Subject: Hybrid aircraft for our survey systems

Hello,

We build camera, laser-scanning and gas-detection systems and sell them complete with an aircraft. Our customers work from quarries, decks and forest clearings without runways. Please design a hybrid VTOL fixed-wing unmanned aircraft for us: it takes off and lands vertically on electric power and cruises on its wing on petrol. We expect to take 80 a year. It is a mid-priced product: our customers compare prices, but they will pay for flying hours.

Take-off mass must not exceed 35 kg. The payload is up to 10 kg. Most of our sensors weigh about 4 kg, and with one of those we need five hours in the air at about 25 m/s. Allow for four minutes of hovering per flight.

Our sensors bolt on from below, near the centre of gravity, with four M4 screws on a 60 mm square. They need 200 mm between that face and the ground. They take 30 W at 12 to 14 V and exchange data, all through one sealed M12 connector.

The aircraft must stand within a 5 m square landing mat. For the road it must come apart without tools and go into a van with a load bay 2.2 m long and 1.7 m wide. The crew will do this daily, often with cold hands, so no loose leads across the wing joints please.

It will fly in rain and stand on wet ground. The ground crew must be able to make the lift rotors safe from outside, and to stop the engine separately.

Kind regards,
Head of Airborne Systems

**Design reasoning**

**Lift and cruise want different machines**

At 35 kg the aircraft weighs 343 N. In cruise I assume a lift-to-drag ratio of 10, with stopped rotors in the wind: 34 N × 25 m/s = 860 W, or 1.4 kW at the shaft with a 60% propeller. At 0.55 kg/kWh that is about 0.8 kg of petrol an hour, 4 kg for five hours. An 8 litre tank holds 5.9 kg and leaves some for climbing and charging.

I weigh two layouts. Four tilting electric rotors fed by a generator need no second propeller. But cruise power then passes through generator and motors, at perhaps 80%, which costs another kilogram of petrol, and four tilt joints sit in the lift path. I choose fixed lift rotors for the minutes of hover and an engine that drives its own propeller for the hours of cruise. The price is drag and dead weight from the stopped rotors.

A 660 mm rotor sweeps 0.342 m². Hovering at 86 N each takes 868 W ideally, about 1.34 kW electrical at 65% overall. Four draw 5.3 kW, or 120 A at 44.4 V. A 560 mm rotor would need 18% more. Two 12 Ah packs in series, used to 80%, give 12 × 0.8 / 120 h = 4.8 minutes. Packs of 14 Ah would give 5.6 but weigh 0.5 kg more, which petrol and payload need. At full speed, 5,500 rpm, each rotor lifts 150 N, so the four have 1.75 times the weight. Hover then needs about 4,160 rpm and 2.8 N m against the motor's rated 3. That 7% margin rests on my 65%, so the torque must be measured before release. Full thrust needs about 5 N m against a 6 N m peak.

**Fitting five propellers round a wing**

The engine goes behind the pod, which leaves the nose to batteries and electronics under one hatch. Its propeller reaches 260 mm from the centreline and a lift rotor 330 mm from its boom. With the booms at 642 mm, at least 52 mm remain between the discs. The rotors stand 633 mm before and behind the main spar, so the rear discs clear the trailing edge by 67 mm. The rear tips pass about 10 mm ahead of the tail's leading edge in plan, so much bigger rotors would push the tail back.

An inverted-V tail with a flat top bridges the booms and ties them together. Two control surfaces on it do the work of elevator and rudder.

The wing spans 4.42 m with 1.18 m² and flies at a lift coefficient of 0.76 at 25 m/s. The same area on 3.5 m would fit the mat more easily, but induced drag would be 1.6 times as large.

**Spars, booms and legs**

I take a 3.5 g gust as the wing's load. Lift outside the pod bends the centre spar with about 150 N m at 1 g, 524 N m at 3.5 g. A 35 × 2.5 tube in 7075 has a section modulus of 1,937 mm³, so it sees 270 MPa. Each outer panel lifts 100 N at 0.645 m from its joint, which gives 226 N m at 3.5 g. The joiner, 30 × 1.6 in 7075, sees 226,000 / 962 = 235 MPa. It slides 175 mm into the honed end of the spar. In the panel two aluminium lugs hand its load to a tapered aluminium channel.

The booms are 45 × 1 tubes in 6061. A rotor at full thrust bends one with 150 N × 583 mm at the saddle's front edge, 59 MPa. The slot for the boom's socket weakens the top wall, and the saddle bridges it; without that help I estimate about 90 MPa. Two M5 bolts hold each boom under the wing.

The legs are 6 mm 7075 plate, laser-cut with rolled feet. In a 3 g landing each takes 257 N at 141 mm from its lower screw: 36 N m on the 171 mm³ left beside the hole, 212 MPa. They put the payload face 229 mm above the ground and leave 124 mm under the pusher. Two 8 mm rails between the cross members carry the payload's M4 threads in their lower edges.

The pod hangs almost wholly on its two front wing bolts, through the wing seat's plywood rails, about 53 mm wide. With payload and petrol it weighs about 24 kg, and its heavy nose adds a tenth to the bolts' pull. At 3.5 g times 1.5 that is 680 N a rail, which bends it with 680 × 49 × 255 / 304 = 28 N m. Plywood alone would see 27 MPa, which leaves little once it is damp. Aluminium strips of 30 × 1.5, bonded underneath, bring it down to 16 MPa and see 78 MPa themselves.

**Shells at eighty aircraft a year**

Skins, pod and control surfaces come to 19 shells an aircraft, some 1,500 a year. Hand-laid carbon would be lighter, but each shell would occupy a mould and a laminator for hours. I form them in polycarbonate over simple tools and paint them fuel-proof. That asks for open shapes with draft, so wing and tail split into upper and lower skins. The wing skins are only 0.5 mm thick. Strips of rigid foam tie them together at close spacing, and bonding them at 50 °C leaves them in tension when they cool. Petrol can craze strained polycarbonate, so the paint has yet to prove itself on stretched samples.

Nearly all ribs, frames and trays are birch plywood, mostly laser-cut, which slots together and takes glue; the thick ribs that take bolts are routed. Fairings, tips and latch pockets are sintered nylon, because at 80 sets injection tools would not pay. The tank is rotomoulded HDPE, strapped under the wing so that burning fuel hardly moves the balance.

**Engine and controls**

I buy a 70 cc opposed twin of 4.5 kW with fuel injection and a 500 W starter-generator. It gives up to 130 N of thrust against 34 N of drag. Four rubber mounts carry it on the firewall, and a loose keeper bolt catches it if one tears.

Each control surface hangs on a film hinge and has its own servo. An aileron of 0.055 m² with a 69 mm chord needs about 0.5 N m at 25 m/s, with a hinge-moment coefficient of 0.35, and the drive gives 1.2 N m continuously at the hinge.

**Joints for cold hands**

The outer panels slide on and one draw latch locks each. Two pins per joint take the twist, about 383 Pa × 0.345 m² × 0.25 m × 0.15 = 5 N m. The tail comes off the booms behind cam-lever clamps. Its two couplings stand out by different lengths, so one stub enters before the other.

Aileron leads mate through keyed plugs as the panel slides home. The tail's leads run inside the booms and are plugged by hand, with slack coiled in the stub. Lift current passes an arming plug in the pod's right side, between the front and rear discs, then a 125 A fuse for each boom. Those can't guard the leads between packs and bus bars, so each pack has a 400 A fuse at its plus pole, which carries the motors' 380 A peak and breaks a short. A separate switch cuts ignition and fuel. The compass sits far out in the right wing, away from the lift current. Bare plywood would feed an engine fire, so 0.4 mm of stainless steel faces the firewall's engine side. Hoses and engine leads pass it in split grommets of fire-resistant silicone.

**Building and servicing it**

The pod's halves close round frames, trays and tank. The landing gear bolts on below, the engine from behind, then the centre wing with four M6 bolts and the booms with their own. Metal sleeves take the bolts' preload past the plywood. Batteries, power board and autopilot are reached through the hatch; pump, engine controller and tank stopper under the rear hump. The tank itself stays in for the airframe's life.

**Check against the brief**

- Take-off mass 35 kg: kept only by trading fuel against payload. My budget was 20.6 kg empty; aluminium, plywood and polycarbonate bring my estimate to 24.5 kg with wiring, still to be weighed.
- Payload 10 kg: met only for a short hop. The rails carry it, but just 0.5 kg remains for petrol. This is the design's main weakness.
- Five hours at 25 m/s with 4 kg: a full tank leaves 4.6 kg of payload; the consumption is to be tested.
- Four minutes of hover: 4.8 by calculation, to be tested.
- Payload face: four M4 on 60 mm, 20 mm ahead of the spar; ground clearance 229 mm, met. The centre of gravity isn't worked out yet; it must be, for every load of payload and petrol.
- Payload supply: 13 V through a 3 A fuse, 39 W, with data in the same M12 socket, met. 30 W draws 2.3 A, so each pole needs two of the socket's 1.5 A pins. The backup battery alone could fall below 12 V, so a converter on the power board holds the 13 V. At 90% efficiency a 30 W payload then takes 30 / 0.9 = 33 W from that battery's 24 Wh, which drains sooner.
- 5 m mat: 4.42 m, met.
- Van: the core is 1.93 m long with its rotors parked fore and aft, and 1.50 m wide. A panel with its joiner is 1.64 m long, the tail 1.32 m wide. Each piece fits; a packing plan for all of them at once is still to be drawn, with the bay's height from the buyer.
- No tools and no loose leads across the wing joints: met. The tail still has two plugs to push in by hand. Daily use isn't shown: joiners and spars are bare 7075, which galls when it slides, so they need hard anodising and a wear test.
- Rotors and engine made safe separately from outside: met.
- Rain: gaskets, drains and mostly sealed units are in place; to be tested. The arming plug and the plugs of the wing and tail have no sealing in the model yet and need it first.
- Mid-priced: not costed; parts and labour for 80 a year have to be priced before release.

One other weak spot can't stay, and a second must hurt nobody. The firewall's resistance to fire is untested, and the power unit's aluminium fins, which would melt, stand through a window in it: as a fire barrier it misses its purpose. Losing one lift rotor in hover loses the aircraft. So the autopilot starts the rotors only by radio, and the manual keeps everyone farther off than the hover is high. Small decks may not allow that; doubled lift drives would take the 1.9 kg petrol reserve of a five-hour flight.

Besides the tests and open points above, two things are still to be settled. The model below has neither, and both hold up its release:

1. Close the firewall's window and cool the power unit through the pod's side. The unit's new place, its air path and their mass have to be worked out, and then the whole firewall fire-tested.
2. Ask the buyer how long 10 kg must fly, as each hour takes 0.8 kg, and how far off people can stand on the customers' decks.

design.py (build123d, millimetres) builds the pieces and their assembly, and ends with product, the parts list, where each made piece names the folder of its shop programs. Its other words: bodies: what moves as one, the first standing still; joins: how the copies of a body hold; joints: a tree, each at 0 in the pose drawn; loops: pins that close a linkage; followers: pushed along until they touch; cables: drawn only; order: each copy with the way it comes from, and how far; show: about six seconds of the product at work; carries: the load of its use; yearly: how many are made in a year; spec: the ratings, loads, sizes and flows of such a product; drives: what moves each axis; tools: tool points with their payload; balances: it walks, flies, swims or balances. Part 1 of 5:

FILE: design.py
"""Hybrid VTOL fixed-wing UAV of 35 kg: four electric lift rotors on two booms, a petrol pusher, an inverted-V tail.

x runs to the right wing tip, y forward, z up. The origin lies on the floor under the main spar and the middle of the rotor pattern.
"""

import math
from bisect import bisect
from collections import namedtuple
from functools import cache
from itertools import accumulate

from build123d import *


SIDES = (1, -1)  # right, left
UP, DOWN = 1, -1
GLUE = 0.1  # bond line
PASTE = 0.18  # bond line on a formed shell's trimmed edge or outer face
SEAM = 0.3  # a skin ends this far short of a joint's face
CLEAR = {2.5: 2.9, 3: 3.4, 4: 4.5, 5: 5.5, 6: 6.6}  # clearance holes, ISO 273
PITCH = {2.5: 0.45, 3: 0.5, 4: 0.7, 5: 0.8, 6: 1}
WASHER = {3: (3.2, 7, 0.5), 4: (4.3, 9, 0.8), 5: (5.3, 10, 1), 6: (6.4, 12, 1.6)}  # bore, outside, thickness, ISO 7089
CAP_HEAD = {3: (5.5, 3, 2.5), 4: (7, 4, 3), 5: (8.5, 5, 4), 6: (10, 6, 5)}  # across, high, key, ISO 4762
BUTTON_HEAD = {2.5: (4.7, 1.4, 1.5), 3: (5.7, 1.65, 2), 4: (7.6, 2.2, 2.5), 5: (9.5, 2.75, 3)}  # ISO 7380
LOCK_NUT = {3: (5.5, 4), 6: (10, 7)}  # across flats, high, ISO 10511
NUT_M5 = (8, 4.7)  # the same, ISO 4032
HEAT_INSERT, INSERT_HOLE_L, BOSS_D = (3, 4, 4), 5.3, 8.5  # bore, outside, length
WOOD_INSERT, WOOD_PILOT = (4, 8, 8), 6.5  # M4
PRINT_WALL = 1.2

# Wing: a flat-bottomed section. Ordinates are per cent of the chord, on the inside of the skin, and run straight from the last one to the trailing edge.
SPAN = 4420
WING_Z = 450  # underside
SKIN = 0.5
WING_TOP = ((0, 4), (1.25, 6.3), (2.5, 7.5), (5, 9.1), (10, 11.1), (15, 12.3), (20, 13.1), (30, 13.5), (40, 13.2), (50, 12.1), (58, 10.8), (66, 9))
WING_BOTTOM = ((0, 4), (1.25, 2.2), (2.5, 1.7), (5, 1.1), (10, 0.5), (15, 0.2), (20, 0.05), (28, 0))
TAPER_X, JOINT_X, TIP_X = 300, 750, 2080
ROOT_LE, JOINT_LE, TIP_LE, ROOT_TE, TIP_TE = 100, 76, -32, -236, -212
TIP_ROWS = ((2120, -43, -212, 0), (2150, -60, -210, 2), (2175, -89, -205, 6), (2195, -134, -199, 12), (SPAN / 2, -178, -194, 18))  # x, leading edge, trailing edge, rise
TIP_PLUG = 14
AILERON_X, AILERON_HINGE, AILERON_THROW, AILERON_SERVO_X = (1050, 1850), 0.715, 20, 1130
HUMP_Y, HUMP_NOTCH = -186, 226  # the trailing edge is cut away round the pod's hump
SPAR_D, SPAR_WALL, SPAR_Z = 35, 2.5, 20.8
SPAR_BORE, SPAR_BORE_L = 30.2, 180  # each end is honed for its joiner
JOINER_D, JOINER_WALL, JOINER_IN, JOINER_OUT, JOINER_LEAD_IN = 30, 1.6, 175, 250, 1
SPAR_LUG_T, SPAR_LUG_NOSE, LUG_TENON = 6, 24, (10, 15)  # the lugs that tie a joiner to its panel's spar
CHANNEL_AT, CHANNEL_DEPTH, CHANNEL_T, CHANNEL_R, CHANNEL_FLANGE = 0.29, 0.134, 1.5, 4, (18, 12)  # outer spar; place and depth as shares of the chord
BOLT_RIB, JOINT_RIB, LIGHT_RIB, WEB = 18, 6, 3, 2  # plywood thicknesses
NOSE_RIB_X = 1500
REAR_WEB_Y = -140
# Webs of rigid foam tie the skins together in strips so narrow that they stay smooth. The skins are bonded on at 50 C, and cool into a tension that offsets sun and bending.
CENTRE_WEB_Y, PANEL_WEB_AT, TAIL_WEB_AT = (52, 26, -26, -52, -80, -112, -180), (0.17, 0.44, 0.57), (0.11, 0.33, 0.5)  # y, and shares of the chord
PACKER_W, WEB_GAP, LAP_PLAY, SERVO_ROOM = 4, 0.4, 0.3, (68, 15.5)
SEAM_TAPE_W, SEAM_TAPE_T, NOSE_TAPE_AT = 25, 0.25, 0.035  # glass tape backs the keel, and each leading edge to this share of the chord
WING_BOLT_X, WING_BOLTS = 97, ((55, 28.5, 55), (-163, 10.5, 35))  # y, height of the counterbore's floor, length of the M6 screw
BOOM_BOLTS = ((34, 29.5, 50), (-134, 14.5, 35))  # the same, M5
LIMITER_D = {5: 8, 6: 9}  # metal sleeves take the bolts' preload past the plywood; those of the wing also dowel it to its seat
PIN_D, PIN_L, PIN_AT = 6, 20, ((42, 19), (-150, 11))  # alignment pins of the outer panels
HARNESS_Y, AILERON_LEAD_Y, AILERON_LEAD_Z = -66, -104, 17
POCKET_Y, POCKET_W, POCKET_FLOOR, POCKET_T, POCKET_X, POCKET_SCOOP = -38, 32, 29, 2, (717, 818), 12
WING_LATCH_X = 760
COMPASS, COMPASS_X, COMPASS_WAY = (30, 12, 6), 1980, (-29, 8)  # in the right outer spar, far from the lift current

# Tail: a symmetric section on two sloping panels and a flat top
TAIL_SIDE = ((0, 0), (1.25, 1.7), (2.5, 2.3), (5, 3.2), (10, 4.2), (15, 4.75), (20, 5), (27, 5.1), (33, 5), (38, 4.7))
TAIL_Z, TAIL_SLOPE, TAIL_BEND_R = 777, 39, 80
TAIL_ROOT_LE, TAIL_ROOT_TE, TAIL_TOP_LE, TAIL_TOP_TE = -974, -1225, -1048, -1263
TAIL_SKIN_FROM, TAIL_PLUG = 24, 9  # along the panel from the stub's axis
RUDDER_S, RUDDER_HINGE, RUDDER_THROW, RUDDER_SERVO_S = (36, 507), 0.7, 25, 150
TAIL_SPAR_D, TAIL_SPAR_WALL, TAIL_SPAR_Y, TAIL_SPAR_ENDS = 14, 1, (-1034, -1087), (8, 8)
TAIL_POCKET_Y, TAIL_POCKET_W, TAIL_POCKET_FLOOR, TAIL_LATCH_X = -1123, 36, -3.5, -6
TAIL_POCKET_L = {1: 28, -1: 58}  # to the right, and further to the left, where a finger gets under the lever
TAIL_PIN_D, TAIL_PIN_L, TAIL_PIN_Y = 5, 16, (-1066, -1170)
TAIL_LEAD_Y, LEAD_HOLE = -1085, 8

# Control surfaces and their servos
HINGE_GAP, END_GAP, FILM_W, FILM_T = 1, 2, 14, 0.125
SURFACE_VENT_D, SURFACE_VENT_RISE = 2, 3  # vents and drains each hollow surface, above the lowest corner of its root end
WEB_AHEAD = 6  # the rear web stands this far ahead of the hinge
SERVO_AHEAD, PUSHROD, SERVO_ARM = 46, 54, 22  # from the hinge; between the balls
SERVO_CASE, SERVO_CASE_X, SERVO_CASE_Y, ARM_X, ARM_T = (32, 36, 13), 3, 9, -18, 2.5
SERVO_SCREWS, SERVO_LEAD_Z = ((-6, 20), (12, -2)), 11
COVER, COVER_Y, COVER_T, COVER_SCREWS = (56, 47), 7.5, 1, (48, 37)
SERVO_FRAME, SERVO_OPENING, SERVO_FRAME_T = (62, 53), (40, 41), 3
BALL_D, BALL_W, ROD_END_L, ROD_END_THREAD, ROD_L = 7.94, 6, 21, 10, 30  # rod ends M3
HORN_T, HORN_R, HORN_FOOT, HORN_FROM, HORN_TO = 2, 2, 16, 7, 33  # from and to: behind the ball
HORN_HOLE, HORN_BLOCK, HORN_BLOCK_T = 3.1, (28, 62), 9  # the block lies so far ahead of the trailing edge
RUDDER_HORN_DROP = 4  # the thin tail needs a horn longer by this, for the ailerons' leverage

# Booms
BOOM_X, BOOM_Z, ROTOR_Y = 642, 422, 633
BOOM_D, BOOM_WALL, STUB_D, STUB_WALL = 45, 1, 35, 0.9
FIT = 0.3  # diametral play of a spigot that is bonded in a raw tube
SEAT_TOP, SEAT_UNDER, SEAT_GAP, SEAT_COLLAR, SEAT_SPIGOT, SEAT_NOSE, SPIGOT_WALL = 8, -1, 46, 6, 34, 22, 1.7  # motor seats
CROSS_PIN_D, SEAT_COUNTERBORE = 4, (8, 4.2)
SEAT_WAYS = ((-1, 12, 0, -10), (-1, 6, 15, -6.5), (1, 8, 7, -7.5))  # through the collars: end, diameter, x, z; the last two take the tail's lead
RIVET_NUT, RIVET_NUT_HEAD, RIVET_NUT_THREAD, RIVET_NUT_HOLE, SPOT_FACE = (6.9, 14.5, 5.6), (10, 1), 5.5, 7, 16  # M5: body, its length and the neck's bore
SADDLE_W, SADDLE_H, SADDLE_Y, SADDLE_POCKET_W, SADDLE_POCKETS = 30, 10, (-150, 50), 18, ((-9, 54), (-108, 24))  # pockets: y, length
BOOM_SOCKET, BOOM_PLUG = (20, 46, 28), (BOLT_RIB, 46, 16)
CLAMP_Y, CLAMP_L, CLAMP_D, CLAMP_EAR, CLAMP_EAR_T, CLAMP_BOLT, CLAMP_GAP = -870, 34, 42, 31, 5, 26, 1
CLAMP_RELIEF, CLAMP_RELIEF_L, CLAMP_RELIEF_R = 0.3, 8, 8  # the cradle stands clear of the seam, so that it bears on both tubes: depth, flat length, radius of its run-outs
COUPLING_D, COUPLING_BORE, COUPLING_ENDS, COUPLING_EDGE, COUPLING_PLAY = 33.3, 31, (55, 70), 0.3, 0.1  # ends: from its pin; the left one lies the other way round, so that the right one enters first
CLAMP_PIN_AT, CLAMP_PIN_L, CLAMP_PIN_PLAY, NOSE_CONE = 9, 40, 0.3, (25, 10)  # ahead of the seam; the cone's tip and length
STUB_END_Y, CONE_END_D = -1130, 14
FAIRING_ROOT = ((-125, 24, -24, 24, 2), (-95, 28, -25, 25, 2.1), (-58, 42, -25, 25, 2.2))  # y from the motor, half width, bottom, top, fullness
FRONT_FAIRING = (*FAIRING_ROOT, (-10, 54, -27, 25, 2.4), (68, 54, -27, 25, 2.4))
REAR_FAIRING = (*FAIRING_ROOT, (0, 53, -25, 25, 2.3), (56, 35, -24.5, 24.5, 2.1), (112, 21, -20, 21, 2), (174, 19, -19, 19, 2))
MOTOR_WELL_D = 92
ESC, ESC_Y, ESC_SCREWS, FAIRING_WINDOW = (26, 66, 14), -5, 44, (44, 78)  # speed controllers, under the seats

# Lift motors and propellers. Blade rows: radius, chord, angle, thickness
MOTOR_D, MOTOR_H, MOTOR_BOLTS, ROTOR_BOLTS, ROTOR_HUB, ROTOR_PILOT = 88, 34, 36, 20, (32, 10), 6
ROTOR_BLADE = ((10, 22, 0, 8), (28, 25, 5, 7), (48, 34, 13, 7), (72, 54, 21, 6.5), (102, 64, 20, 6), (150, 61, 16, 5), (210, 51, 12, 4), (270, 38, 10, 3), (316, 26, 9, 2), (330, 12, 8, 1.2))
ROTOR_ANGLES = (124, 50, 60, 127)
ROTOR_HANDS = (1, -1, -1, 1)  # 1 turns anticlockwise, seen from above
ROTOR_PLATE_T = 2
MOTOR_BEARING, MOTOR_BEARING_Z = (12, 24, 6), (2, 18)  # 6901
STATOR_D, STATOR_Z, STATOR_TEETH, MOTOR_POLES, AIR_GAP, BELL_WALL = 78, (10, 24), 24, 28, 0.5, 2
FLUX_RING_Z, FLUX_RING_LIP = (4, MOTOR_H - 6), 0.8  # the bell's steel skirt is thin beyond the magnets
PUSHER_BLADE = ((12, 34, 40, 18), (45, 36, 38, 15), (85, 43, 33, 11), (130, 45, 27, 8), (180, 40, 22, 6), (225, 32, 18, 4), (260, 22, 16, 2.5))
PUSHER_HUB, PUSHER_BORE, PUSHER_BOLTS, PUSHER_PLATE_T, PUSHER_ANGLE = (46, 26), 10, 29, 4, 55

# Pod. Rows: y, bottom, top, half width, fullness
FIREWALL_Y, NOSE_Y, POD_WALL = -315, 806, 1
POD_ROWS = ((-345, 296, 447, 99, 3.4), (FIREWALL_Y, 283, 459, 106, 3.4), (-235, 257, 483, 118, 3.4), (-170, 256, 489, 121, 3.4), (-50, 254, 481, 123, 3.4), (150, 250, 488, 128, 3.2),
            (290, 247, 503, 138, 2.8), (420, 245, 527, 149, 2.4), (540, 245, 525, 150, 2.3), (660, 255, 490, 130, 2.2), (740, 283, 449, 93, 2.1), (785, 314, 408, 54, 2), (NOSE_Y, 332, 390, 32, 2))
HATCH_Y, HATCH_Z, HATCH_SLOPE, HATCH_GAP, HATCH_LATCH_Y = 268, 426, 5, 0.8, 376
FAIRING_Y = 136  # front edge of the wing's fairing
PLINTH_Y, PLINTH_D, PLINTH_Z = 198, 62, 501
RECESS_Y, RECESS_D, RECESS_Z = -248, 64, 469
FRAME_T, SEAT_T, FLOOR_T = 4, 12, 6  # plywood
FIREWALL_PLY, FIREWALL_FACE = 9, 0.4  # plywood, and stainless steel on the engine's side
FIREWALL_T = FIREWALL_PLY + GLUE + FIREWALL_FACE
WING_SEAT_OPENINGS = (110, 146)  # between its rails, front and rear: the pod hangs on the front bolts
SEAT_BACKING, SEAT_BACKING_X = (30, 300, 1.5), 90  # an aluminium strip under each rail
BULKHEAD_Y, WING_FRAME_Y, HATCH_FRAME_Y, NOSE_FRAME_Y = -204, 104, 258, 712  # aft faces
TANK_FLOOR_Z, RADIO_TRAY_Z, MAIN_TRAY_Z = 278, 278, 306  # top faces
FLOOR_TENONS, RADIO_TENONS, TRAY_TENONS, SEAT_TENONS = ((0, 40),), ((-50, 24), (50, 24)), ((-40, 30), (40, 30)), ((-82, 22), (82, 22))  # x, width
SILL_W, GASKET_T, GASKET_GAP, GASKET_INSET = 16, 3, 2, (3, 8)
TONGUE_Y, TONGUE_W, TONGUE_RAMP, SILL_BAR, SILL_CATCH = 738, 30, 12, (-26, 4), -10  # the bar's edges and its notch's floor, from the tongue
TAPE_W, TAPE_T, TAPE_GAP = 6, 2, 1.4  # the seals under the hatch's rear edge and the wing fairing's front edge
HUMP_PEG_AT, HUMP_PEG, HUMP_SCREW_AT, HUMP_TAB_T = (45, 474), (5, 6), (28, 442), 2
DRAIN_X, DRAIN_Y, DRAIN_D = 18, (-228, 96, 250, 338, 470), 4  # one in each bay
KEEL_TAPE_TOP = 365
TANK, TANK_R, TANK_END_R, TANK_WALL, TANK_Y, NECK_D, NECK_L, NECK_Z, STOPPER_D = (206, 292, 158), 45, 20, 3, -48, 38, 16, 404, 24  # 8 litres
STRAP_W, STRAP_T, TANK_STRAP_Y, PACK_STRAP_Y = 25, 1.2, (-130, 30), (555, 655)
TANK_PAD, TANK_PAD_Z = (100, 20, 8), 308
PACK, PACK_Y, PACK_PLUG, PACK_PLUG_Z, PACK_POLES = (72, 186, 60), 610, (46, 20, 22), 40, 22
PAYLOAD_Y, PAYLOAD_Z, PAYLOAD_HOLES, PAYLOAD_THREAD = 20, 229, 60, 10  # four M4 on a square, near the centre of gravity
PAYLOAD_SOCKET_AT, PAYLOAD_SOCKET = (48, 184), (16, 19)
PANEL_Y, PANEL_Z, PANEL_WINDOW, PANEL_FLOOR_X = 184, 372, (100, 44), 112  # switch panel in the right side
ARMING_Y, STOP_Y, MASTER_Y, STOP_BUSH, MASTER_BUSH = 208, 173, 150, 6, 12
FILLER_AT, VENT_AT, PITOT_AT, AERIAL_AT = (-262, 400), (60, -275), (22, 600), (30, 470)  # y and z, or x and y under the belly
BUS_Y, BUS_BAR, BUS_PITCH, BUS_BASE_T, BUS_STUDS, BUS_POST_X = 306, (54, 16, 3), 34, 8, (-21, -7, 7, 21), 56
MIDI_HOLES, MIDI_TAB, LUG_T, LUG_BARRELS = 30, (41, 12, 0.8), 1.5, {16: 7.5, 10: 6.5, 4: 5}  # MIDI fuses; barrels by the wire's section
BUS_COVER, BUS_COVER_Z, FUSE, FUSE_AT, MONITOR, MONITOR_AT = (124, 76, 1), 20, (16, 36, 18), (74, 300), (32, 60, 20), (104, 335)
BOARD, BOARD_AT, BOARD_HOLES, BOARD_SPACER = (96, 128, 1.6), (-34, 431), (86, 118), (6, 10)
AUTOPILOT, AUTOPILOT_AT, PAD_T = (58, 92, 24), (52, 428), 6
BOARD_PLUGS = {"payload": (-32, -54), "supply": (-14, -54), "backup": (4, -54), "stop": (16, -54), "engine": (32, -54), "left wing": (33, -22), "right wing": (33, 6), "autopilot": (33, 34)}
RADIO_Y, RADIO, RADIO_X, AERIAL_WAY_Z, BACKUP, BACKUP_AT = 184, (58, 84, 18), -24, 288, (34, 104, 24), (-105, 420)
POWER_UNIT, POWER_UNIT_AT, IGNITION, IGNITION_AT = (86, 56, 26), (0, 330), (56, 36, 20), (0, 415)  # on the firewall: x, z
EAR, HEAT_SINK = (12, 16, 2), (62, 34, 21)  # the power unit's fins stand through the firewall, in the air that the pusher draws
ECU, ECU_AT, PUMP, PUMP_AT = (62, 52, 18), (-58, 345), (34, 54, 28), (60, 345)  # on the bulkhead: x, z
BARB_D, BARB_L, BARB_Z, CLIP = 4, 8, 16, (6.2, 6)
FIREWALL_WAYS, GROMMET_D, GROMMET_HOLES, SIDE_WAY = ((-68, 380), (68, 380)), 30, ((7, 0), (-5, -6), (-5, 6)), (108, 366)  # for leads and hose; a plug cap passes the bare hole

# Connectors: the sizes of their mouths. A blind-mate nose has a lead-in and FLOAT a side, more than its joint strays; its contacts find their own way.
ROOT_MOUTH, BOOM_MOUTH, PANEL_MOUTH, TAIL_MOUTH, ARMING_MOUTH, PACK_MOUTH, FLOAT = (36, 44, 14), (15, 40, 14), (20, 7, 8), (5.5, 7), (36, 16, 18), (40, 16, 18), 0.5
ROOT_SOCKET, ROOT_COLLAR, TAIL_SOCKET, TAIL_CABLE_PLUG, ARMING_BODY = (50, 56), (42, 50), (8, 14), (10, 20), (40, 20)

# Landing gear
LEG_Y = (354, -213)  # front, rear
LEG_SPLAY, LEG_TOP, LEG_T, LEG_W, FOOT_W, FOOT_KICK, FOOT_R, FOOT_L = 27, (116, 282), 6, 34, 22, 30, 48, 8  # top: x and z of the leg's inner face
LEG_SCREWS, LEG_THREAD = (14, 34), 13  # down the leg; depth of their threads
CROSS_T, CROSS_TOP, CROSS_TOE, CROSS_DEPTH, GEAR_BOLT_X, BLOCK_TOP, BLOCK_W = 12, 278, 236, 14, 45, 276, 140
NUT_PLATE = (22, 16, 10)
RAIL_T, RAIL_DEPTH, RAIL_FLANGE, RAIL_TOP, RAIL_SCREWS, RAIL_THREAD = 8, 21, 4, (245, 255), (5, 16), 15  # top: at the front and the rear; screws: below it
RAIL_BAYS = ((-185, -18, 3), (-2, 42, 1), (58, 326, 5))  # from, to, windows

# Engine
THRUST_Z = 384
ISOLATOR_D, ISOLATOR_H, ISOLATOR_X, ISOLATOR_Z = 25, 20, 60, (313, 437)
ENGINE_PLATE_T, ENGINE_BOLTS = 4, 70  # four M5 on a square
KEEPER_AT, KEEPER_SLEEVE, KEEPER_WASHER, KEEPER_PLAY = (-28, 443), (6.4, 10, 26), (6.4, 20, 1.5), 2  # a bolt that catches the engine if a mount tears
ENGINE_Y = FIREWALL_Y - ISOLATOR_H - ENGINE_PLATE_T
CYLINDER_Y, CYLINDER_STAGGER, CYLINDER_SEAT, INTAKE_Y, THROTTLE_Z = -80, 7, 36, -29, 72  # from the mounting face and the crankshaft
STACK_AT, STACK_D, STACK_TOP = (60, -43), 20, 174
SILENCER, SILENCER_AT, CASE_SPLIT_Y = (62, 74, 28), (66, -63, 55), -110
GENERATOR_D, GENERATOR_Y, PROP_Y = 76, -141, -189
CRANK_BEARING, CRANK_BEARING_Y = (17, 35, 10), (-44, -112)  # 6003
INTAKE_SEAT, THROTTLE_BORE, THROTTLE_THROW, FILTER_D, FILTER_Z = 50, 22, 80, 54, (108, 134)

# Toggle latch 50 x 18 with its catch plate
LATCH_TAIL, LATCH_W, LATCH_T, LATCH_HOOK, LATCH_WIRE, LATCH_PIVOT_Z, LATCH_BAIL_Z, LATCH_R, LATCH_CRANK, LATCH_RIVET = 31, 18, 1, 17, 2, 6.2, 4.6, 4.8, 5, 2.5
LATCH_SCREWS, CATCH_SCREWS, LATCH_HOLE, LATCH_SWING = ((-8, 0), (-22, 0)), ((7, -5), (7, 5)), 3.2, 130

LOW = (Align.CENTER, Align.CENTER, Align.MIN)
HIGH = (Align.CENTER, Align.CENTER, Align.MAX)
FAR = 1000  # reaches past any piece


def sin(degrees):
    return math.sin(math.radians(degrees))


def cos(degrees):
    return math.cos(math.radians(degrees))


def tan(degrees):
    return math.tan(math.radians(degrees))


def across(v):
    """A point or direction on the other side of the aircraft."""
    return Vector(-v.X, v.Y, v.Z)


def sided(plane, side):
    """The place of a right-hand piece, or that of its mirrored or symmetric twin on the left."""
    return plane if side > 0 else Plane(across(plane.origin), x_dir=-across(plane.x_dir), z_dir=across(plane.z_dir))


def turned_over(plane, side, thickness):
    """The place of a flat piece that serves both sides: on the left it lies on its other face."""
    return plane if side > 0 else Plane(across(plane.origin + plane.z_dir * thickness), x_dir=across(plane.x_dir), z_dir=-across(plane.z_dir))


def twin(plane, side):
    """The place of a piece that is symmetric about its XZ plane: on the left its X points the mirrored way."""
    return plane if side > 0 else Plane(across(plane.origin), x_dir=across(plane.x_dir), z_dir=across(plane.z_dir))


def within(frame, plane):
    """A plane that is given in a frame, in the frame's parent."""
    return Plane(frame.location * plane.location)


def handed(shape, side):
    return shape if side > 0 else shape.mirror(Plane.YZ)


def slab(x=(-3 * FAR, 3 * FAR), y=(-3 * FAR, 3 * FAR), z=(-FAR, FAR)):
    return Solid.make_box(x[1] - x[0], y[1] - y[0], z[1] - z[0], Plane((x[0], y[0], z[0])))


def rod(d, start, end):
    way = Vector(end) - Vector(start)
    return Solid.make_cylinder(d / 2, way.length, Plane(start, z_dir=way))


def corners(width, length):
    return [(i * width / 2, j * length / 2) for i in SIDES for j in SIDES]


def bolt_circle(d):
    return corners(d * cos(45), d * cos(45))


# Sculpted bodies

def section(x, y0, y1, z0, z1, n, mid, slope, side):
    """The outline across X at x: y0 to y1 wide at height mid, z0 to z1 high. n: 2 an ellipse, 3 full, 6 nearly square; (above, below) if they differ. Both halves lean in from mid by slope, the draft."""
    y, half, edges = (y0 + y1) / 2, (y1 - y0) / 2, []
    for high, power in zip((z1 - mid, z0 - mid), n if isinstance(n, tuple) else (n, n)):
        if abs(high) < 1e-6:
            edges.append(Edge.make_line((x, y1, mid), (x, y0, mid)))
            continue
        lean = min(slope * abs(high), 0.6 * half)
        turns = [k * math.pi / 400 for k in range(401)]
        rise = [abs(math.sin(t)) ** (2 / power) if 0 < k < 400 else 0 for k, t in enumerate(turns)]
        fine = [Vector(x, y + (half - lean * r) * math.copysign(abs(math.cos(t)) ** (2 / power), math.cos(t)), mid + high * r) for t, r in zip(turns, rise)]
        run = [0, *accumulate((b - a).length for a, b in zip(fine, fine[1:]))]
        spots = [(bisect(run, s := run[-1] * k / 12) - 1, s) for k in range(1, 12)]
        points = [fine[0], *(fine[i] + (fine[i + 1] - fine[i]) * ((s - run[i]) / (run[i + 1] - run[i])) for i, s in spots), fine[-1]]
        ways = [Vector(0, -lean, way * high).normalized() * (run[-1] / 12) for way in (1, -1)]
        edges.append(Edge.make_spline(points, ways, parameters=list(range(13)), scale=False))
    return Wire([edges[side < 0], Edge.make_line((x, y0, mid), (x, y1, mid))] if side else edges)


def rounded(s, depth, how):
    """Rows that close the end s over depth: a "dome", a barrel about "y" or "z" (which narrows at its tip, for draft), or "flat" with an edge of that radius."""
    x, y0, y1, z0, z1, n, mid = s
    y, out = (y0 + y1) / 2, []
    for f in (0.12, 0.2, 0.3, 0.4, 0.5, 0.6, 0.7, 0.8, 0.87, 0.93, 0.97, 0.99, 1):
        fy, fz = {"dome": (f, f), "y": (1, f), "z": (f, 1 - (1 - f) ** 4 * 1.3), "flat": (1, 1)}[how]
        edge = abs(depth) * (1 - f) * (how == "flat")
        out.append((x + depth * (1 - math.sqrt(1 - f * f)), y + (y0 - y) * fy + edge, y + (y1 - y) * fy - edge, mid + (z0 - mid) * fz + edge, mid + (z1 - mid) * fz - edge, n, mid))
    return out


def even(rows):
    """Rows at even steps, on curves that pass through the given ones and never overshoot them: a loft through uneven sections bulges."""
    flat = [(*r[:5], *(r[5] if isinstance(r[5], tuple) else (r[5], r[5])), r[6]) for r in rows]
    steps = [math.hypot(b[0] - a[0], max(abs(v - u) for u, v in zip(a[1:5], b[1:5]))) for a, b in zip(flat, flat[1:])]
    rates = [[(v - u) / h for u, v in zip(a, b)] for a, b, h in zip(flat, flat[1:], steps)]
    slopes = [rates[0], *([2 * p * q / (p + q) if p * q > 0 else 0 for p, q in zip(a, b)] for a, b in zip(rates, rates[1:])), rates[-1]]
    out, count = [], min(max(round(sum(steps) / 15), 20), 40)
    for i in range(count):
        s, k = i * sum(steps) / (count - 1), 0
        while k < len(steps) - 1 and s > steps[k]:
            s, k = s - steps[k], k + 1
        t, h = s / steps[k], steps[k]
        r = [(1 + 2 * t) * (1 - t) ** 2 * a + t * (1 - t) ** 2 * h * p + t * t * (3 - 2 * t) * b + t * t * (t - 1) * h * q for a, b, p, q in zip(flat[k], flat[k + 1], slopes[k], slopes[k + 1])]
        out.append((*r[:5], (r[5], r[6]), r[7]))
    return out


def laid(rows, wall, start, end, past):
    rows = [(*r[:5], r[5] if len(r) > 5 else 2.5, r[6] if len(r) > 6 else (r[3] + r[4]) / 2) for r in rows]
    if wall:
        slope = lambda k, i: (rows[min(k + 1, len(rows) - 1)][i] - rows[max(k - 1, 0)][i]) / (rows[min(k + 1, len(rows) - 1)][0] - rows[max(k - 1, 0)][0])
        rows = [(r[0], *(r[i] + wall * math.hypot(1, slope(k, i)) * (1 if i % 2 else -1) for i in range(1, 5)), *r[5:]) for k, r in enumerate(rows)]
    for way, how in ((1, start), (-1, end)):
        first, rest = (rows[0], rows[1:]) if way > 0 else (rows[-1], rows[-2::-1])
        first = (first[0] + way * (wall if how else -past * bool(wall)), *first[1:])
        rows = ((rounded(first, way * max(how[0] - wall, 1), how[1]) if how else [first]) + rest)[::way]
    return even(rows)


def body(rows, wall=0.0, start=None, end=None, side=0, past=1.0, draft=1.5, at=Plane.XY):
    """A smooth solid along X through rows (x, y0, y1, z0, z1, n, mid); n and mid may be left off; mid = z0 (a flat bottom) is for solid bodies with square or dome ends only.
    start, end: (depth, "dome", "y", "z" or "flat") closes that end inside the first or last x, round or with an edge radius, and the next row lies further in than depth; None cuts it square and leaves it open.
    With wall: the room inside, which runs past an open end. side: 1 or -1 gives only what lies above or below mid; a room then reaches 1 past it, so that a half shell is the one less the other. at: where X, Y and Z lie."""
    rows = [(*r[:6], r[6] - side * bool(wall)) for r in laid(rows, wall, start, end, past)]
    near = [(rows[max(k - 1, 0)], rows[min(k + 1, len(rows) - 1)]) for k in range(len(rows))]
    steep = [min(math.hypot(1, max(abs(b[1] - a[1]), abs(b[2] - a[2])) / (b[0] - a[0])), 4) for a, b in near]
    return Solid.make_loft([at * section(*r, math.tan(math.radians(draft)) * s, side) for r, s in zip(rows, steep)])


# Aerofoils. A section lies in its own XY plane, with the trailing edge at the origin, X forward and Y up.

WING_FOIL = {UP: WING_TOP, DOWN: WING_BOTTOM}
TAIL_FOIL = {UP: TAIL_SIDE, DOWN: tuple((u, -v) for u, v in TAIL_SIDE)}


def flat_slope(foil, way):
    u, v = foil[way][-1]
    return v / (100 - u)


def flat_point(foil, way, ahead, wall):
    """A point of the straight rear flank, so far ahead of the trailing edge and wall outside the mould line."""
    slope = flat_slope(foil, way)
    return Vector(ahead, slope * ahead + way * wall * math.hypot(1, slope))


def flank(foil, way, chord, wall, ahead):
    """One side of a section: a curve from the nose, then a straight that ends so far ahead of the trailing edge."""
    points = [Vector(chord * (1 - u / 100), chord * v / 100) for u, v in foil[way]]
    run = [0, *accumulate((b - a).length / chord for a, b in zip(points, points[1:]))]
    ends = [Vector(0, way) * chord, Vector(-1, -flat_slope(foil, way)).normalized() * chord]
    line = Edge.make_spline(points, ends, parameters=run, scale=False)
    if wall:
        ways = [line.tangent_at(p) for p in points]
        points = [p + Vector(t.Y, -t.X) * way * wall for p, t in zip(points, ways)]
        points[0] += Vector(0, wall * foil[way][0][1] / 100)
        line = Edge.make_spline(points, ends, parameters=run, scale=False)
    return [line, Edge.make_line(points[-1], flat_point(foil, way, ahead, wall))]


def closed(*runs):
    """A wire through edges and points, with straights between them."""
    edges, stops = [], [(r[0] @ 0, r[-1] @ 1) if isinstance(r, list) else (r, r) for r in runs]
    for run, (_, end), (start, _) in zip(runs, stops, stops[1:] + stops[:1]):
        edges += run if isinstance(run, list) else []
        edges += [Edge.make_line(end, start)] if (end - start).length > 1e-6 else []
    return Wire(edges)


def backward(edges):
    return [e.reversed() for e in edges[::-1]]


def foil_outline(foil, chord, wall=0.0, ahead=None):
    ahead = -wall if ahead is None else ahead
    return closed(flank(foil, UP, chord, wall, ahead), backward(flank(foil, DOWN, chord, wall, ahead)))


def half_outline(foil, way, chord, wall):
    """The section of one skin, or without a wall that of the room under it, as far as the chord line."""
    inside = flank(foil, way, chord, 0, 0)
    if not wall:
        return closed(inside)
    return closed(flank(foil, way, chord, wall, -wall), Vector(-wall, -wall * foil[way][0][1] / 100), backward(inside))


# A straight-tapered panel in its own frame: root and tip are (x, leading edge, trailing edge); its control surface spans x0 to x1.
Panel = namedtuple("Panel", "frame foil root tip span hinge throw servo_x")

WING = Plane.XY.offset(WING_Z + SKIN)
TAIL = Plane((BOOM_X, 0, BOOM_Z), x_dir=(cos(TAIL_SLOPE), 0, -sin(TAIL_SLOPE)), z_dir=(sin(TAIL_SLOPE), 0, cos(TAIL_SLOPE)))
TAIL_TOP = Plane.XY.offset(TAIL_Z)
TAIL_CORNER = (TAIL_Z - BOOM_Z) / sin(TAIL_SLOPE)  # along the panel
TAIL_BEND = TAIL_CORNER - TAIL_BEND_R * tan(TAIL_SLOPE / 2)
TAIL_FLAT = BOOM_X - TAIL_CORNER * cos(TAIL_SLOPE) - TAIL_BEND_R * tan(TAIL_SLOPE / 2)  # half the width of the top

MIDDLE = Panel(WING, WING_FOIL, (0, ROOT_LE, ROOT_TE), (TAPER_X, ROOT_LE, ROOT_TE), None, None, None, None)
INNER = Panel(WING, WING_FOIL, MIDDLE.tip, (JOINT_X, JOINT_LE, ROOT_TE), None, None, None, None)
OUTER = Panel(WING, WING_FOIL, INNER.tip, (TIP_X, TIP_LE, TIP_TE), AILERON_X, AILERON_HINGE, AILERON_THROW, AILERON_SERVO_X)
FIN = Panel(TAIL, TAIL_FOIL, (0, TAIL_ROOT_LE, TAIL_ROOT_TE), (-TAIL_BEND, TAIL_TOP_LE, TAIL_TOP_TE), (-RUDDER_S[1], -RUDDER_S[0]), RUDDER_HINGE, RUDDER_THROW, -RUDDER_SERVO_S)
BRIDGE = Panel(TAIL_TOP, TAIL_FOIL, (0, TAIL_TOP_LE, TAIL_TOP_TE), (TAIL_FLAT, TAIL_TOP_LE, TAIL_TOP_TE), None, None, None, None)


def station(panel, x):
    """Trailing edge and chord at x."""
    t = (x - panel.root[0]) / (panel.tip[0] - panel.root[0])
    nose, tail = (a + t * (b - a) for a, b in zip(panel.root[1:], panel.tip[1:]))
    return tail, nose - tail


def rib_plane(x, y=0.0, z=0.0):
    return Plane((x, y, z), x_dir=(0, 1, 0), z_dir=(1, 0, 0))


def panel_section(panel, x, shape, at=None):
    """shape(chord) gives a section; it is set up at x, or at another x with the same size."""
    tail, chord = station(panel, x)
    return rib_plane(x if at is None else at, tail) * shape(chord)


def panel_loft(panel, x0, x1, shape):
    return Solid.make_loft([panel_section(panel, x, shape) for x in (x0, x1)], ruled=True)


def rib_face(panel, x, wall=-GLUE, ahead=18):
    """The room inside the skins at x, with X along the aircraft's y."""
    tail, chord = station(panel, x)
    return Face(foil_outline(panel.foil, chord, wall, ahead)).moved(Location((tail, 0)))


def taped_rib_face(panel, x, ahead=18):
    """The same, cut off behind the tape in the leading edge."""
    tail, chord = station(panel, x)
    return rib_face(panel, x, ahead=ahead).split(Plane.YZ.offset(tail + chord * (1 - NOSE_TAPE_AT) - 1), Keep.BOTTOM)


def skin_inside(panel, x, y, way):
    """The height of a skin's inside over a point."""
    tail, chord = station(panel, x)
    return next(hit.Y for edge in flank(panel.foil, way, chord, 0, 0) for hit in edge.find_intersection_points(Axis((y - tail, -100, 0), (0, 1, 0))))


def flank_spot(panel, x, share, way, wall):
    """A point on a straight flank, at that share of the chord."""
    tail, chord = station(panel, x)
    p = flat_point(panel.foil, way, chord * (1 - share), wall)
    return Vector(x, tail + p.X, p.Y)


def flank_plane(panel, way, wall):
    """The plane of a straight flank, X along the hinge line and Z up."""
    a, b = (flank_spot(panel, x, panel.hinge, way, wall) for x in panel.span)
    return Plane(a, x_dir=b - a, z_dir=(b - a).cross(a - flank_spot(panel, panel.span[0], 1, way, wall)))


def hinge_plane(panel):
    return flank_plane(panel, UP, SKIN)


def servo_plane(panel):
    """On the underside below the servo's axis, COVER_Y behind the middle of its cover."""
    under = flank_plane(panel, DOWN, SKIN)
    return under.shift_origin(flank_spot(panel, panel.servo_x, panel.hinge, DOWN, SKIN) + under.y_dir * SERVO_AHEAD)


def surface_notch(panel):
    """The room of the control surface in the skins."""
    x0, x1 = panel.span
    (_, y0, _), (_, y1, _) = (flank_spot(panel, x, panel.hinge, UP, SKIN) for x in panel.span)
    with BuildPart() as notch:
        with BuildSketch():
            Polygon((x0, y0 + HINGE_GAP), (x0, y0 - 200), (x1, y1 - 200), (x1, y1 + HINGE_GAP), align=None)
            fillet(vertices(), 2)
        extrude(amount=60, both=True)
    return notch.part


def servo_window(panel):
    with BuildPart() as window:
        with BuildSketch(servo_plane(panel)):
            with Locations((0, COVER_Y)):
                RectangleRounded(COVER[0] + 1, COVER[1] + 1, 4.5)
        extrude(amount=3, both=True)
    return window.part


def fused(*solids):
    return solids[0].fuse(*solids[1:]).clean().solid()


def centre_wing(shape, end=JOINT_X - SEAM):
    """The centre wing from joint to joint, of one kind of section."""
    tapered = panel_loft(INNER, TAPER_X, end, shape)
    return fused(panel_loft(MIDDLE, -TAPER_X, TAPER_X, shape), tapered, tapered.mirror(Plane.YZ))


def cranked(shape, start=TAIL_SKIN_FROM + SEAM, end=SEAM):
    """Half of the tail in its panel's frame: up the slope, round the bend and along the top."""
    top = Face(panel_section(FIN, -TAIL_BEND, shape))
    pivot = Axis((-TAIL_BEND, 0, -TAIL_BEND_R), (0, -1, 0))
    level = Vector(-cos(TAIL_SLOPE), 0, -sin(TAIL_SLOPE)) * (TAIL_FLAT - end)
    return fused(panel_loft(FIN, -start, -TAIL_BEND, shape), Solid.revolve(top, TAIL_SLOPE, pivot), Solid.extrude(top.rotate(pivot, TAIL_SLOPE), level))


def skin_of(foil, way):
    return lambda chord: half_outline(foil, way, chord, SKIN)


def tape_of(foil):
    """The section of the tape inside a leading edge."""
    def run(way, chord, wall):
        return [flank(foil, way, chord, wall, 0)[0].split(Plane.YZ.offset(chord * (1 - NOSE_TAPE_AT)))]

    outer, inner = -GLUE, -GLUE - SEAM_TAPE_T
    return lambda chord: closed(backward(run(DOWN, chord, outer)), run(UP, chord, outer), backward(run(UP, chord, inner)), run(DOWN, chord, inner))


# A web is given by points (panel, x, y) of its middle, which lie in one line.

def web_along(panel, share, x0, x1):
    return [(panel, x, station(panel, x)[0] + station(panel, x)[1] * (1 - share)) for x in (x0, x1)]


def web_place(web, thickness=WEB):
    """X along it, Y up."""
    a, b = (Vector(x, y, 0) for _, x, y in (web[0], web[-1]))
    return Plane(a, x_dir=b - a, z_dir=(b - a).cross(Vector(0, 0, 1))).offset(-thickness / 2)


def web_run(web, x):
    """How far along a web x lies."""
    return (x - web[0][1]) / web_place(web).x_dir.X


def web_y(web, x):
    return web[0][2] + web_run(web, x) * web_place(web).x_dir.Y


def make_web(web, notches=(), floor=None, thickness=WEB):
    """Notches (x, width, height) open downward. With a floor it stands on that height, not on the lower skin."""
    runs = [WEB_GAP, *[web_run(web, x) for _, x, _ in web[1:-1]], web_run(web, web[-1][1]) - WEB_GAP]
    edge = lambda way: [(run, floor if floor and way == DOWN else skin_inside(*spot, way) - way * GLUE) for run, spot in zip(runs, web)]
    with BuildPart() as strip:
        with BuildSketch():
            Polygon(*edge(DOWN), *edge(UP)[::-1], align=None)
            for x, wide, high in notches:
                with Locations((web_run(web, x), high)):
                    Rectangle(wide, 100, align=(Align.CENTER, Align.MAX), mode=Mode.SUBTRACT)
        extrude(amount=thickness)
    return strip.part


# Wing. Skins, tips and pockets are built in the wing's frame; ribs lie flat, X along the chord.

def make_centre_skin(way):
    with BuildPart() as skin:
        add(centre_wing(skin_of(WING_FOIL, way)))
        with BuildSketch():
            with Locations((0, HUMP_Y - 50)):
                RectangleRounded(HUMP_NOTCH, 100, 4)
            for x, bolts, d in ((WING_BOLT_X, WING_BOLTS, 6), (BOOM_X, BOOM_BOLTS, 5)):
                with Locations(*[(side * x, y) for side in SIDES for y, _, _ in bolts]):
                    Circle((WASHER[d][1] if way == UP else LIMITER_D[d]) / 2 + 0.25)
            if way == UP:
                with Locations(*[(side * JOINT_X, POCKET_Y) for side in SIDES]):
                    RectangleRounded(2 * (JOINT_X - POCKET_X[0]), POCKET_W, 3)
            else:  # windows for the harness plugs
                with Locations((0, HARNESS_Y)):
                    RectangleRounded(*[size + 2 * SEAM for size in ROOT_COLLAR], 3)
                with Locations(*[(side * BOOM_X, HARNESS_Y) for side in SIDES]):
                    RectangleRounded(*BOOM_MOUTH[:2], 2)
        extrude(amount=60, both=True, mode=Mode.SUBTRACT)
    return skin.part


def make_outer_skin(way, side):
    with BuildPart() as skin:
        add(panel_loft(OUTER, JOINT_X + SEAM, TIP_X - SEAM, skin_of(WING_FOIL, way)))
        add(surface_notch(OUTER), mode=Mode.SUBTRACT)
        if way == UP:
            with BuildSketch():
                with Locations((JOINT_X, POCKET_Y)):
                    RectangleRounded(2 * (POCKET_X[1] - JOINT_X), POCKET_W, 3)
            extrude(amount=60, mode=Mode.SUBTRACT)
        else:
            add(servo_window(OUTER), mode=Mode.SUBTRACT)
    return handed(skin.part, side)


def make_wing_tip(side):
    rows = ((*OUTER.tip, 0), *TIP_ROWS)
    outside = [rib_plane(x, tail, rise) * foil_outline(WING_FOIL, nose - tail, SKIN) for x, nose, tail, rise in rows]
    room = [rib_plane(x, tail, rise) * foil_outline(WING_FOIL, nose - tail, -PRINT_WALL, 22) for x, nose, tail, rise in rows[:4]]
    with BuildPart() as tip:
        add(Solid.make_loft(outside))
        with BuildSketch(rib_plane(TIP_X)):  # plug, bonded between the skins
            add(rib_face(OUTER, TIP_X, ahead=10))
        extrude(amount=-TIP_PLUG)
        add(Solid.make_loft(room), mode=Mode.SUBTRACT)
        add(Solid.extrude(Face(room[0]), (-TIP_PLUG, 0, 0)), mode=Mode.SUBTRACT)
    return handed(tip.part, side)


def tube(d, wall, length, lead_in=0.0):
    """Along z, from 0."""
    with BuildPart() as part:
        Cylinder(d / 2, length, align=LOW)
        if lead_in:
            chamfer(part.edges().filter_by(GeomType.CIRCLE).sort_by(Axis.Z)[0], lead_in)
        Cylinder(d / 2 - wall, length, align=LOW, mode=Mode.SUBTRACT)
    return part.part


def make_centre_spar():
    with BuildPart() as spar:
        add(tube(SPAR_D, SPAR_WALL, 2 * JOINT_X))
        with Locations((0, 0, 0), (0, 0, 2 * JOINT_X)):
            Cylinder(SPAR_BORE / 2, 2 * SPAR_BORE_L, mode=Mode.SUBTRACT)
    return spar.part


def make_joiner():
    return tube(JOINER_D, JOINER_WALL, JOINER_IN + JOINER_OUT, JOINER_LEAD_IN)


def bolt_holes(bolts, d):
    """Counterbored holes down through the middle of a thick rib."""
    ways = [rod(LIMITER_D[d] + 2 * GLUE, (y, -1, BOLT_RIB / 2), (y, floor, BOLT_RIB / 2)) for y, floor, _ in bolts]
    return ways + [rod(WASHER[d][1] + 0.5, (y, floor, BOLT_RIB / 2), (y, 60, BOLT_RIB / 2)) for y, floor, _ in bolts]


def make_root_rib():
    with BuildPart() as rib:
        with BuildSketch():
            add(taped_rib_face(MIDDLE, WING_BOLT_X, ahead=HUMP_Y + 1 - ROOT_TE))
            with Locations((0, SPAR_Z)):
                Circle(SPAR_D / 2 + GLUE, mode=Mode.SUBTRACT)
            with Locations((HARNESS_Y - 10, 17)):
                SlotOverall(84, 20, mode=Mode.SUBTRACT)
        extrude(amount=BOLT_RIB)
        add(bolt_holes(WING_BOLTS, 6), mode=Mode.SUBTRACT)
    return rib.part


def make_boom_rib():
    with BuildPart() as rib:
        with BuildSketch():
            add(taped_rib_face(INNER, BOOM_X + BOLT_RIB / 2, ahead=30))
            with Locations((0, SPAR_Z)):
                Circle(SPAR_D / 2 + GLUE, mode=Mode.SUBTRACT)
            with Locations((HARNESS_Y, 0)):  # locates the boom plug
                RectangleRounded(BOOM_PLUG[1] + 2 * GLUE, 2 * (BOOM_PLUG[2] + GLUE), 4, mode=Mode.SUBTRACT)
            with Locations((AILERON_LEAD_Y, AILERON_LEAD_Z)):
                Circle(7, mode=Mode.SUBTRACT)
        extrude(amount=BOLT_RIB)
        add(bolt_holes(BOOM_BOLTS, 5), mode=Mode.SUBTRACT)
    return rib.part


def joint_rib(panel, x, bore, pin_hole):
    with BuildPart() as rib:
        with BuildSketch():
            add(rib_face(panel, x))
            with Locations((0, SPAR_Z)):
                Circle(bore / 2 + GLUE, mode=Mode.SUBTRACT)
            with Locations(*PIN_AT):
                Circle(pin_hole / 2, mode=Mode.SUBTRACT)
            with Locations((POCKET_Y, POCKET_FLOOR + 15)):
                Rectangle(POCKET_W, 30, mode=Mode.SUBTRACT)
            with Locations((AILERON_LEAD_Y, AILERON_LEAD_Z)):
                Rectangle(26 + 2 * GLUE, 12 + 2 * GLUE, mode=Mode.SUBTRACT)
        extrude(amount=JOINT_RIB)
    return rib.part


def make_joint_rib():
    return joint_rib(INNER, JOINT_X, SPAR_D, PIN_D + 0.3)


def make_panel_rib():
    return joint_rib(OUTER, JOINT_X + JOINT_RIB, JOINER_D, PIN_D + GLUE)


def make_latch_rib():
    with BuildPart() as rib:
        with BuildSketch():
            add(taped_rib_face(OUTER, POCKET_X[1] + JOINT_RIB))
            with Locations((0, SPAR_Z)):
                Circle(JOINER_D / 2 + GLUE, mode=Mode.SUBTRACT)
            with Locations((AILERON_LEAD_Y, 15)):
                SlotOverall(70, 14, mode=Mode.SUBTRACT)
            with Locations(COMPASS_WAY):
                Circle(LEAD_HOLE / 2, mode=Mode.SUBTRACT)
        extrude(amount=JOINT_RIB)
    return rib.part


CHANNEL_X = (POCKET_X[1] + JOINT_RIB + 2, TIP_X - TIP_PLUG - 3)


def channel_spot(x):
    """The lower edge of the outer spar's front face."""
    tail, chord = station(OUTER, x)
    return Vector(x, tail + chord * (1 - CHANNEL_AT), GLUE)


CHANNEL = Plane(channel_spot(CHANNEL_X[0]), x_dir=channel_spot(CHANNEL_X[1]) - channel_spot(CHANNEL_X[0]), z_dir=(channel_spot(CHANNEL_X[1]) - channel_spot(CHANNEL_X[0])).cross(Vector(0, 0, 1)))
CHANNEL_L = (channel_spot(CHANNEL_X[1]) - channel_spot(CHANNEL_X[0])).length
CHANNEL_H = tuple(CHANNEL_DEPTH * station(OUTER, x)[1] - 2 * GLUE for x in CHANNEL_X)
SPAR_LUG_X = (CHANNEL_X[0] + 10, JOINT_X + JOINER_OUT - SPAR_LUG_T)  # inboard faces
LUG_SLOT = (SPAR_LUG_T + 4 * GLUE, LUG_TENON[1] + 2 * GLUE)
LUG_SLOTS = [(CHANNEL.to_local_coords(channel_spot(x + SPAR_LUG_T / 2)).X, SPAR_Z - GLUE) for x in SPAR_LUG_X]


def make_outer_spar(side):
    with BuildPart() as spar:
        for x, high, flange in zip((0, CHANNEL_L), CHANNEL_H, CHANNEL_FLANGE):
            with BuildSketch(Plane.YZ.offset(x)):
                with Locations((high / 2, flange)):
                    RectangleRounded(high, 2 * flange, CHANNEL_R + CHANNEL_T)
                    RectangleRounded(high - 2 * CHANNEL_T, 2 * (flange - CHANNEL_T), CHANNEL_R, mode=Mode.SUBTRACT)
                    Rectangle(2 * high, 2 * flange, align=(Align.CENTER, Align.MIN), mode=Mode.SUBTRACT)
        loft(ruled=True)
        with BuildSketch():
            with Locations(*LUG_SLOTS):
                Rectangle(*LUG_SLOT)
        extrude(amount=CHANNEL_T, mode=Mode.SUBTRACT)
    return handed(spar.part, side)


def nose_face(x, thickness):
    """From the leading edge to the outer spar, for a rib whose inboard face is at x."""
    with BuildSketch() as nose:
        add(taped_rib_face(OUTER, x + thickness))
        with Locations((channel_spot(x).Y + GLUE, 0)):
            Rectangle(FAR, 200, align=(Align.MAX, Align.CENTER), mode=Mode.SUBTRACT)
    return nose.sketch


def make_spar_lug(end):
    """Rings the joiner, and bears in a slot of the spar's web with its tenon."""
    x = SPAR_LUG_X[end]
    with BuildPart() as lug:
        with BuildSketch():
            add(nose_face(x, SPAR_LUG_T))
            with Locations((SPAR_LUG_NOSE, 0)):
                Rectangle(FAR, 200, align=(Align.MIN, Align.CENTER), mode=Mode.SUBTRACT)
            with Locations((channel_spot(x).Y + GLUE, SPAR_Z)):
                Rectangle(*LUG_TENON, align=(Align.MAX, Align.CENTER))
            with Locations((0, SPAR_Z)):
                Circle(JOINER_D / 2 + GLUE, mode=Mode.SUBTRACT)
        extrude(amount=SPAR_LUG_T)
    return lug.part


PANEL_WEBS = [web_along(OUTER, share, x, TIP_X - TIP_PLUG) for share, x in zip(PANEL_WEB_AT, (JOINT_X + JOINER_OUT, *[POCKET_X[1] + JOINT_RIB] * 2))]


def lap_spot(web, x):
    """Where a web and a light rib at x are halved into each other: y and height."""
    y = web_y(web, x + LIGHT_RIB / 2)
    return y, skin_inside(OUTER, x, y, UP) / 2


def lap_slots(webs, x):
    with BuildSketch() as slots:
        with Locations(*[lap_spot(web, x) for web in webs]):
            Rectangle(WEB + 2 * LAP_PLAY, 100, align=(Align.CENTER, Align.MIN))
    return slots.sketch


def make_nose_rib():
    with BuildPart() as rib:
        with BuildSketch():
            add(nose_face(NOSE_RIB_X, LIGHT_RIB))
            add(lap_slots(PANEL_WEBS[:1], NOSE_RIB_X), mode=Mode.SUBTRACT)
        extrude(amount=LIGHT_RIB)
    return rib.part


AILERON_RIB_X = (AILERON_X[0] - LIGHT_RIB, AILERON_X[1])


def make_aileron_rib(end):
    """Closes an end of the aileron's notch, from behind the outer spar."""
    x = AILERON_RIB_X[end]
    front = channel_spot(x).Y - CHANNEL_FLANGE[0] - 1
    with BuildPart() as rib:
        with BuildSketch():
            add(rib_face(OUTER, x + LIGHT_RIB))
            with Locations((front, 0)):
                Rectangle(FAR, 200, align=(Align.MIN, Align.CENTER), mode=Mode.SUBTRACT)
            add(lap_slots(PANEL_WEBS[1:], x), mode=Mode.SUBTRACT)
            with Locations((between_webs(x), SERVO_LEAD_Z)):
                Circle(5, mode=Mode.SUBTRACT)
        extrude(amount=LIGHT_RIB)
    return rib.part


def between_webs(x):
    """The y of the aileron servo's lead."""
    return sum(web_y(web, x) for web in PANEL_WEBS[1:]) / 2


def make_panel_web(k):
    web = PANEL_WEBS[k]
    laps = [(x + LIGHT_RIB / 2, LIGHT_RIB + 2 * LAP_PLAY, lap_spot(web, x)[1] + LAP_PLAY) for x in (AILERON_RIB_X if k else [NOSE_RIB_X])]
    return make_web(web, laps + [(AILERON_SERVO_X, *SERVO_ROOM)] * bool(k))

def make_panel_tape(side):
    return handed(panel_loft(OUTER, JOINT_X + JOINT_RIB + SEAM, TIP_X - TIP_PLUG - SEAM, tape_of(WING_FOIL)), side)


def make_centre_tape():
    return centre_wing(tape_of(WING_FOIL), JOINT_X - JOINT_RIB - SEAM)


REAR_WEB_X = (WING_BOLT_X + BOLT_RIB / 2, BOOM_X - BOLT_RIB / 2)


def centre_web(y):
    """From the root rib to the boom rib."""
    return [(MIDDLE, REAR_WEB_X[0], y), *[(INNER, x, y) for x in (TAPER_X, (TAPER_X + REAR_WEB_X[1]) / 2, REAR_WEB_X[1])]]


def make_centre_web(k):
    return make_web(centre_web(CENTRE_WEB_Y[k]))


def make_spar_packer():
    """Ties the upper skin to the spar."""
    return make_web(centre_web(0), floor=SPAR_Z + SPAR_D / 2 + GLUE / 2, thickness=PACKER_W)


def make_rear_web():
    with BuildPart() as web:
        with BuildSketch():
            Rectangle(REAR_WEB_X[1] - REAR_WEB_X[0] - 2 * GLUE, flat_slope(WING_FOIL, UP) * (REAR_WEB_Y - WEB - ROOT_TE) - 2 * GLUE, align=(Align.CENTER, Align.MIN))
        extrude(amount=WEB)
    return web.part


def pocket(panel, x0, x1, walls, screws, scoop=0):
    """A latch's trough under the upper skin, from x0 to x1 between its walls, with bosses for heat-set inserts."""
    spots = [(x, POCKET_Y + y, POCKET_FLOOR) for x, y in screws]
    with BuildPart() as trough:
        with BuildSketch(rib_plane(x0 - walls)):
            add(rib_face(panel, x1))
            with Locations((POCKET_Y, POCKET_FLOOR - POCKET_T)):
                Rectangle(POCKET_W + 2 * POCKET_T, 40, align=(Align.CENTER, Align.MIN), mode=Mode.INTERSECT)
        extrude(amount=x1 - x0 + walls)
        with BuildSketch(Plane.XZ.offset(-POCKET_Y)):
            Polygon((x0, POCKET_FLOOR), (x1 - scoop, POCKET_FLOOR), *[(x1, POCKET_FLOOR + scoop * tan(35))] * bool(scoop), (x1, 60), (x0, 60), align=None)
        extrude(amount=POCKET_W / 2, both=True, mode=Mode.SUBTRACT)
        with Locations(*spots):
            Cylinder(BOSS_D / 2, INSERT_HOLE_L + POCKET_T, align=HIGH)
            Hole(HEAT_INSERT[1] / 2, INSERT_HOLE_L)
    return trough.part


def make_catch_pocket(side):
    return handed(pocket(INNER, POCKET_X[0], JOINT_X - JOINT_RIB, POCKET_T, [(WING_LATCH_X - LATCH_HOOK - x, y) for x, y in CATCH_SCREWS]), side)


def make_latch_pocket(side):
    return handed(pocket(OUTER, JOINT_X + JOINT_RIB, POCKET_X[1], 0, [(WING_LATCH_X - x, y) for x, y in LATCH_SCREWS], POCKET_SCOOP), side)


# Control surfaces, in the frame of the hinge: a formed tray under a flat top skin, hung on a strip of film.

def surface_wedge(panel, wall, depth=0.0):
    """The room inside a control surface, or its outside; it may reach so far past the top skin's underside."""
    hinge, (x0, x1) = hinge_plane(panel), panel.span
    top = flank_plane(panel, UP, 0)
    under = flank_plane(panel, DOWN, 0)
    bevel = panel.throw + 4
    limits = [
        (top.origin + top.z_dir * (depth - wall), top.z_dir),
        (under.origin, -under.z_dir),
        (top.origin - top.y_dir * (HINGE_GAP + SKIN), under.y_dir * cos(bevel) - under.z_dir * sin(bevel)),
        (flank_spot(panel, x0, 1, UP, 0), (flank_spot(panel, x1, 1, UP, 0) - flank_spot(panel, x0, 1, UP, 0)).cross(top.z_dir).normalized() - top.z_dir * tan(40)),
        (flank_spot(panel, x0 + END_GAP + SKIN, panel.hinge, UP, 0), Vector(-cos(3), 0, 0) - top.z_dir * sin(3)),
        (flank_spot(panel, x1 - END_GAP - SKIN, panel.hinge, UP, 0), Vector(cos(3), 0, 0) - top.z_dir * sin(3)),
    ]
    with BuildPart() as wedge:
        Box(2 * FAR, 400, 100)
        for point, out in limits:
            place = hinge.location.inverse() * Plane(point, z_dir=out).offset(wall).location
            split(bisect_by=Plane(place), keep=Keep.BOTTOM)
    return wedge.part


def surface_vent(panel):
    """In the end wall at the root, with Z pointing out."""
    root = max((face for face in surface_wedge(panel, 0).faces() if abs(face.normal_at().X) > 0.9), key=lambda face: face.area)
    return Plane(root.vertices().sort_by(Axis.Z)[0].center() + (0, 0, SURFACE_VENT_RISE), z_dir=root.normal_at())


def make_surface_tray(panel, side):
    with BuildPart() as tray:
        add(surface_wedge(panel, SKIN, depth=-GLUE))
        add(surface_wedge(panel, 0, depth=1), mode=Mode.SUBTRACT)
        with BuildSketch(surface_vent(panel)):
            Circle(SURFACE_VENT_D / 2)
        extrude(amount=2 * SKIN, both=True, mode=Mode.SUBTRACT)
    return handed(tray.part, side)


def make_surface_skin(panel):
    with BuildPart() as skin:
        extrude(surface_wedge(panel, SKIN).faces().sort_by(Axis.Z)[-1].moved(Location((0, 0, SKIN))), amount=SKIN, dir=(0, 0, 1))
    return skin.part


def hinge_length(panel):
    a, b = (flank_spot(panel, x, panel.hinge, UP, SKIN) for x in panel.span)
    return (b - a).length


def make_hinge_film(panel):
    with BuildPart() as film:
        with BuildSketch():
            with Locations((hinge_length(panel) / 2, 0)):
                Rectangle(hinge_length(panel) - 4 * END_GAP, FILM_W)
        extrude(amount=FILM_T)
    return film.part


def web_plane(panel):
    """The front face of the web ahead of a hinge: X along it, Y up, Z aft."""
    a, b = (Vector(p.X, p.Y + WEB_AHEAD, 0) for p in (flank_spot(panel, x, panel.hinge, UP, SKIN) for x in panel.span))
    return Plane(a, x_dir=b - a, z_dir=(b - a).cross(Vector(0, 0, 1))).offset(-WEB)


def make_hinge_web(panel):
    a, b = (flank_spot(panel, x, panel.hinge, UP, SKIN) for x in panel.span)
    length = math.hypot(b.X - a.X, b.Y - a.Y)
    ahead = [(1 - panel.hinge) * station(panel, x)[1] + WEB_AHEAD for x in panel.span]
    edge = lambda way: [(x, flat_point(panel.foil, way, at, -GLUE).Y) for x, at in zip((0.4, length - 0.4), ahead)]
    with BuildPart() as web:
        with BuildSketch():
            Polygon(*edge(DOWN), *edge(UP)[::-1], align=None)
        extrude(amount=WEB)
    return web.part


def make_servo_frame():
    with BuildPart() as frame:
        with BuildSketch():
            RectangleRounded(*SERVO_FRAME, 6)
            RectangleRounded(*SERVO_OPENING, 2, mode=Mode.SUBTRACT)
        extrude(amount=SERVO_FRAME_T)
        with Locations(*corners(*COVER_SCREWS)):
            Hole(2.5 / 2)  # M2.5
    return frame.part


def make_servo_cover():
    with BuildPart() as cover:
        with BuildSketch():
            with Locations((0, COVER_Y)):
                RectangleRounded(*COVER, 4)
                with Locations(*corners(*COVER_SCREWS)):
                    Circle(CLEAR[2.5] / 2, mode=Mode.SUBTRACT)
            with Locations(*SERVO_SCREWS):
                Circle(CLEAR[2.5] / 2, mode=Mode.SUBTRACT)
            with Locations((ARM_X + ARM_T / 2, 0)):
                SlotOverall(26, ARM_T + 1.5, rotation=90, mode=Mode.SUBTRACT)
        extrude(amount=COVER_T)
    return cover.part
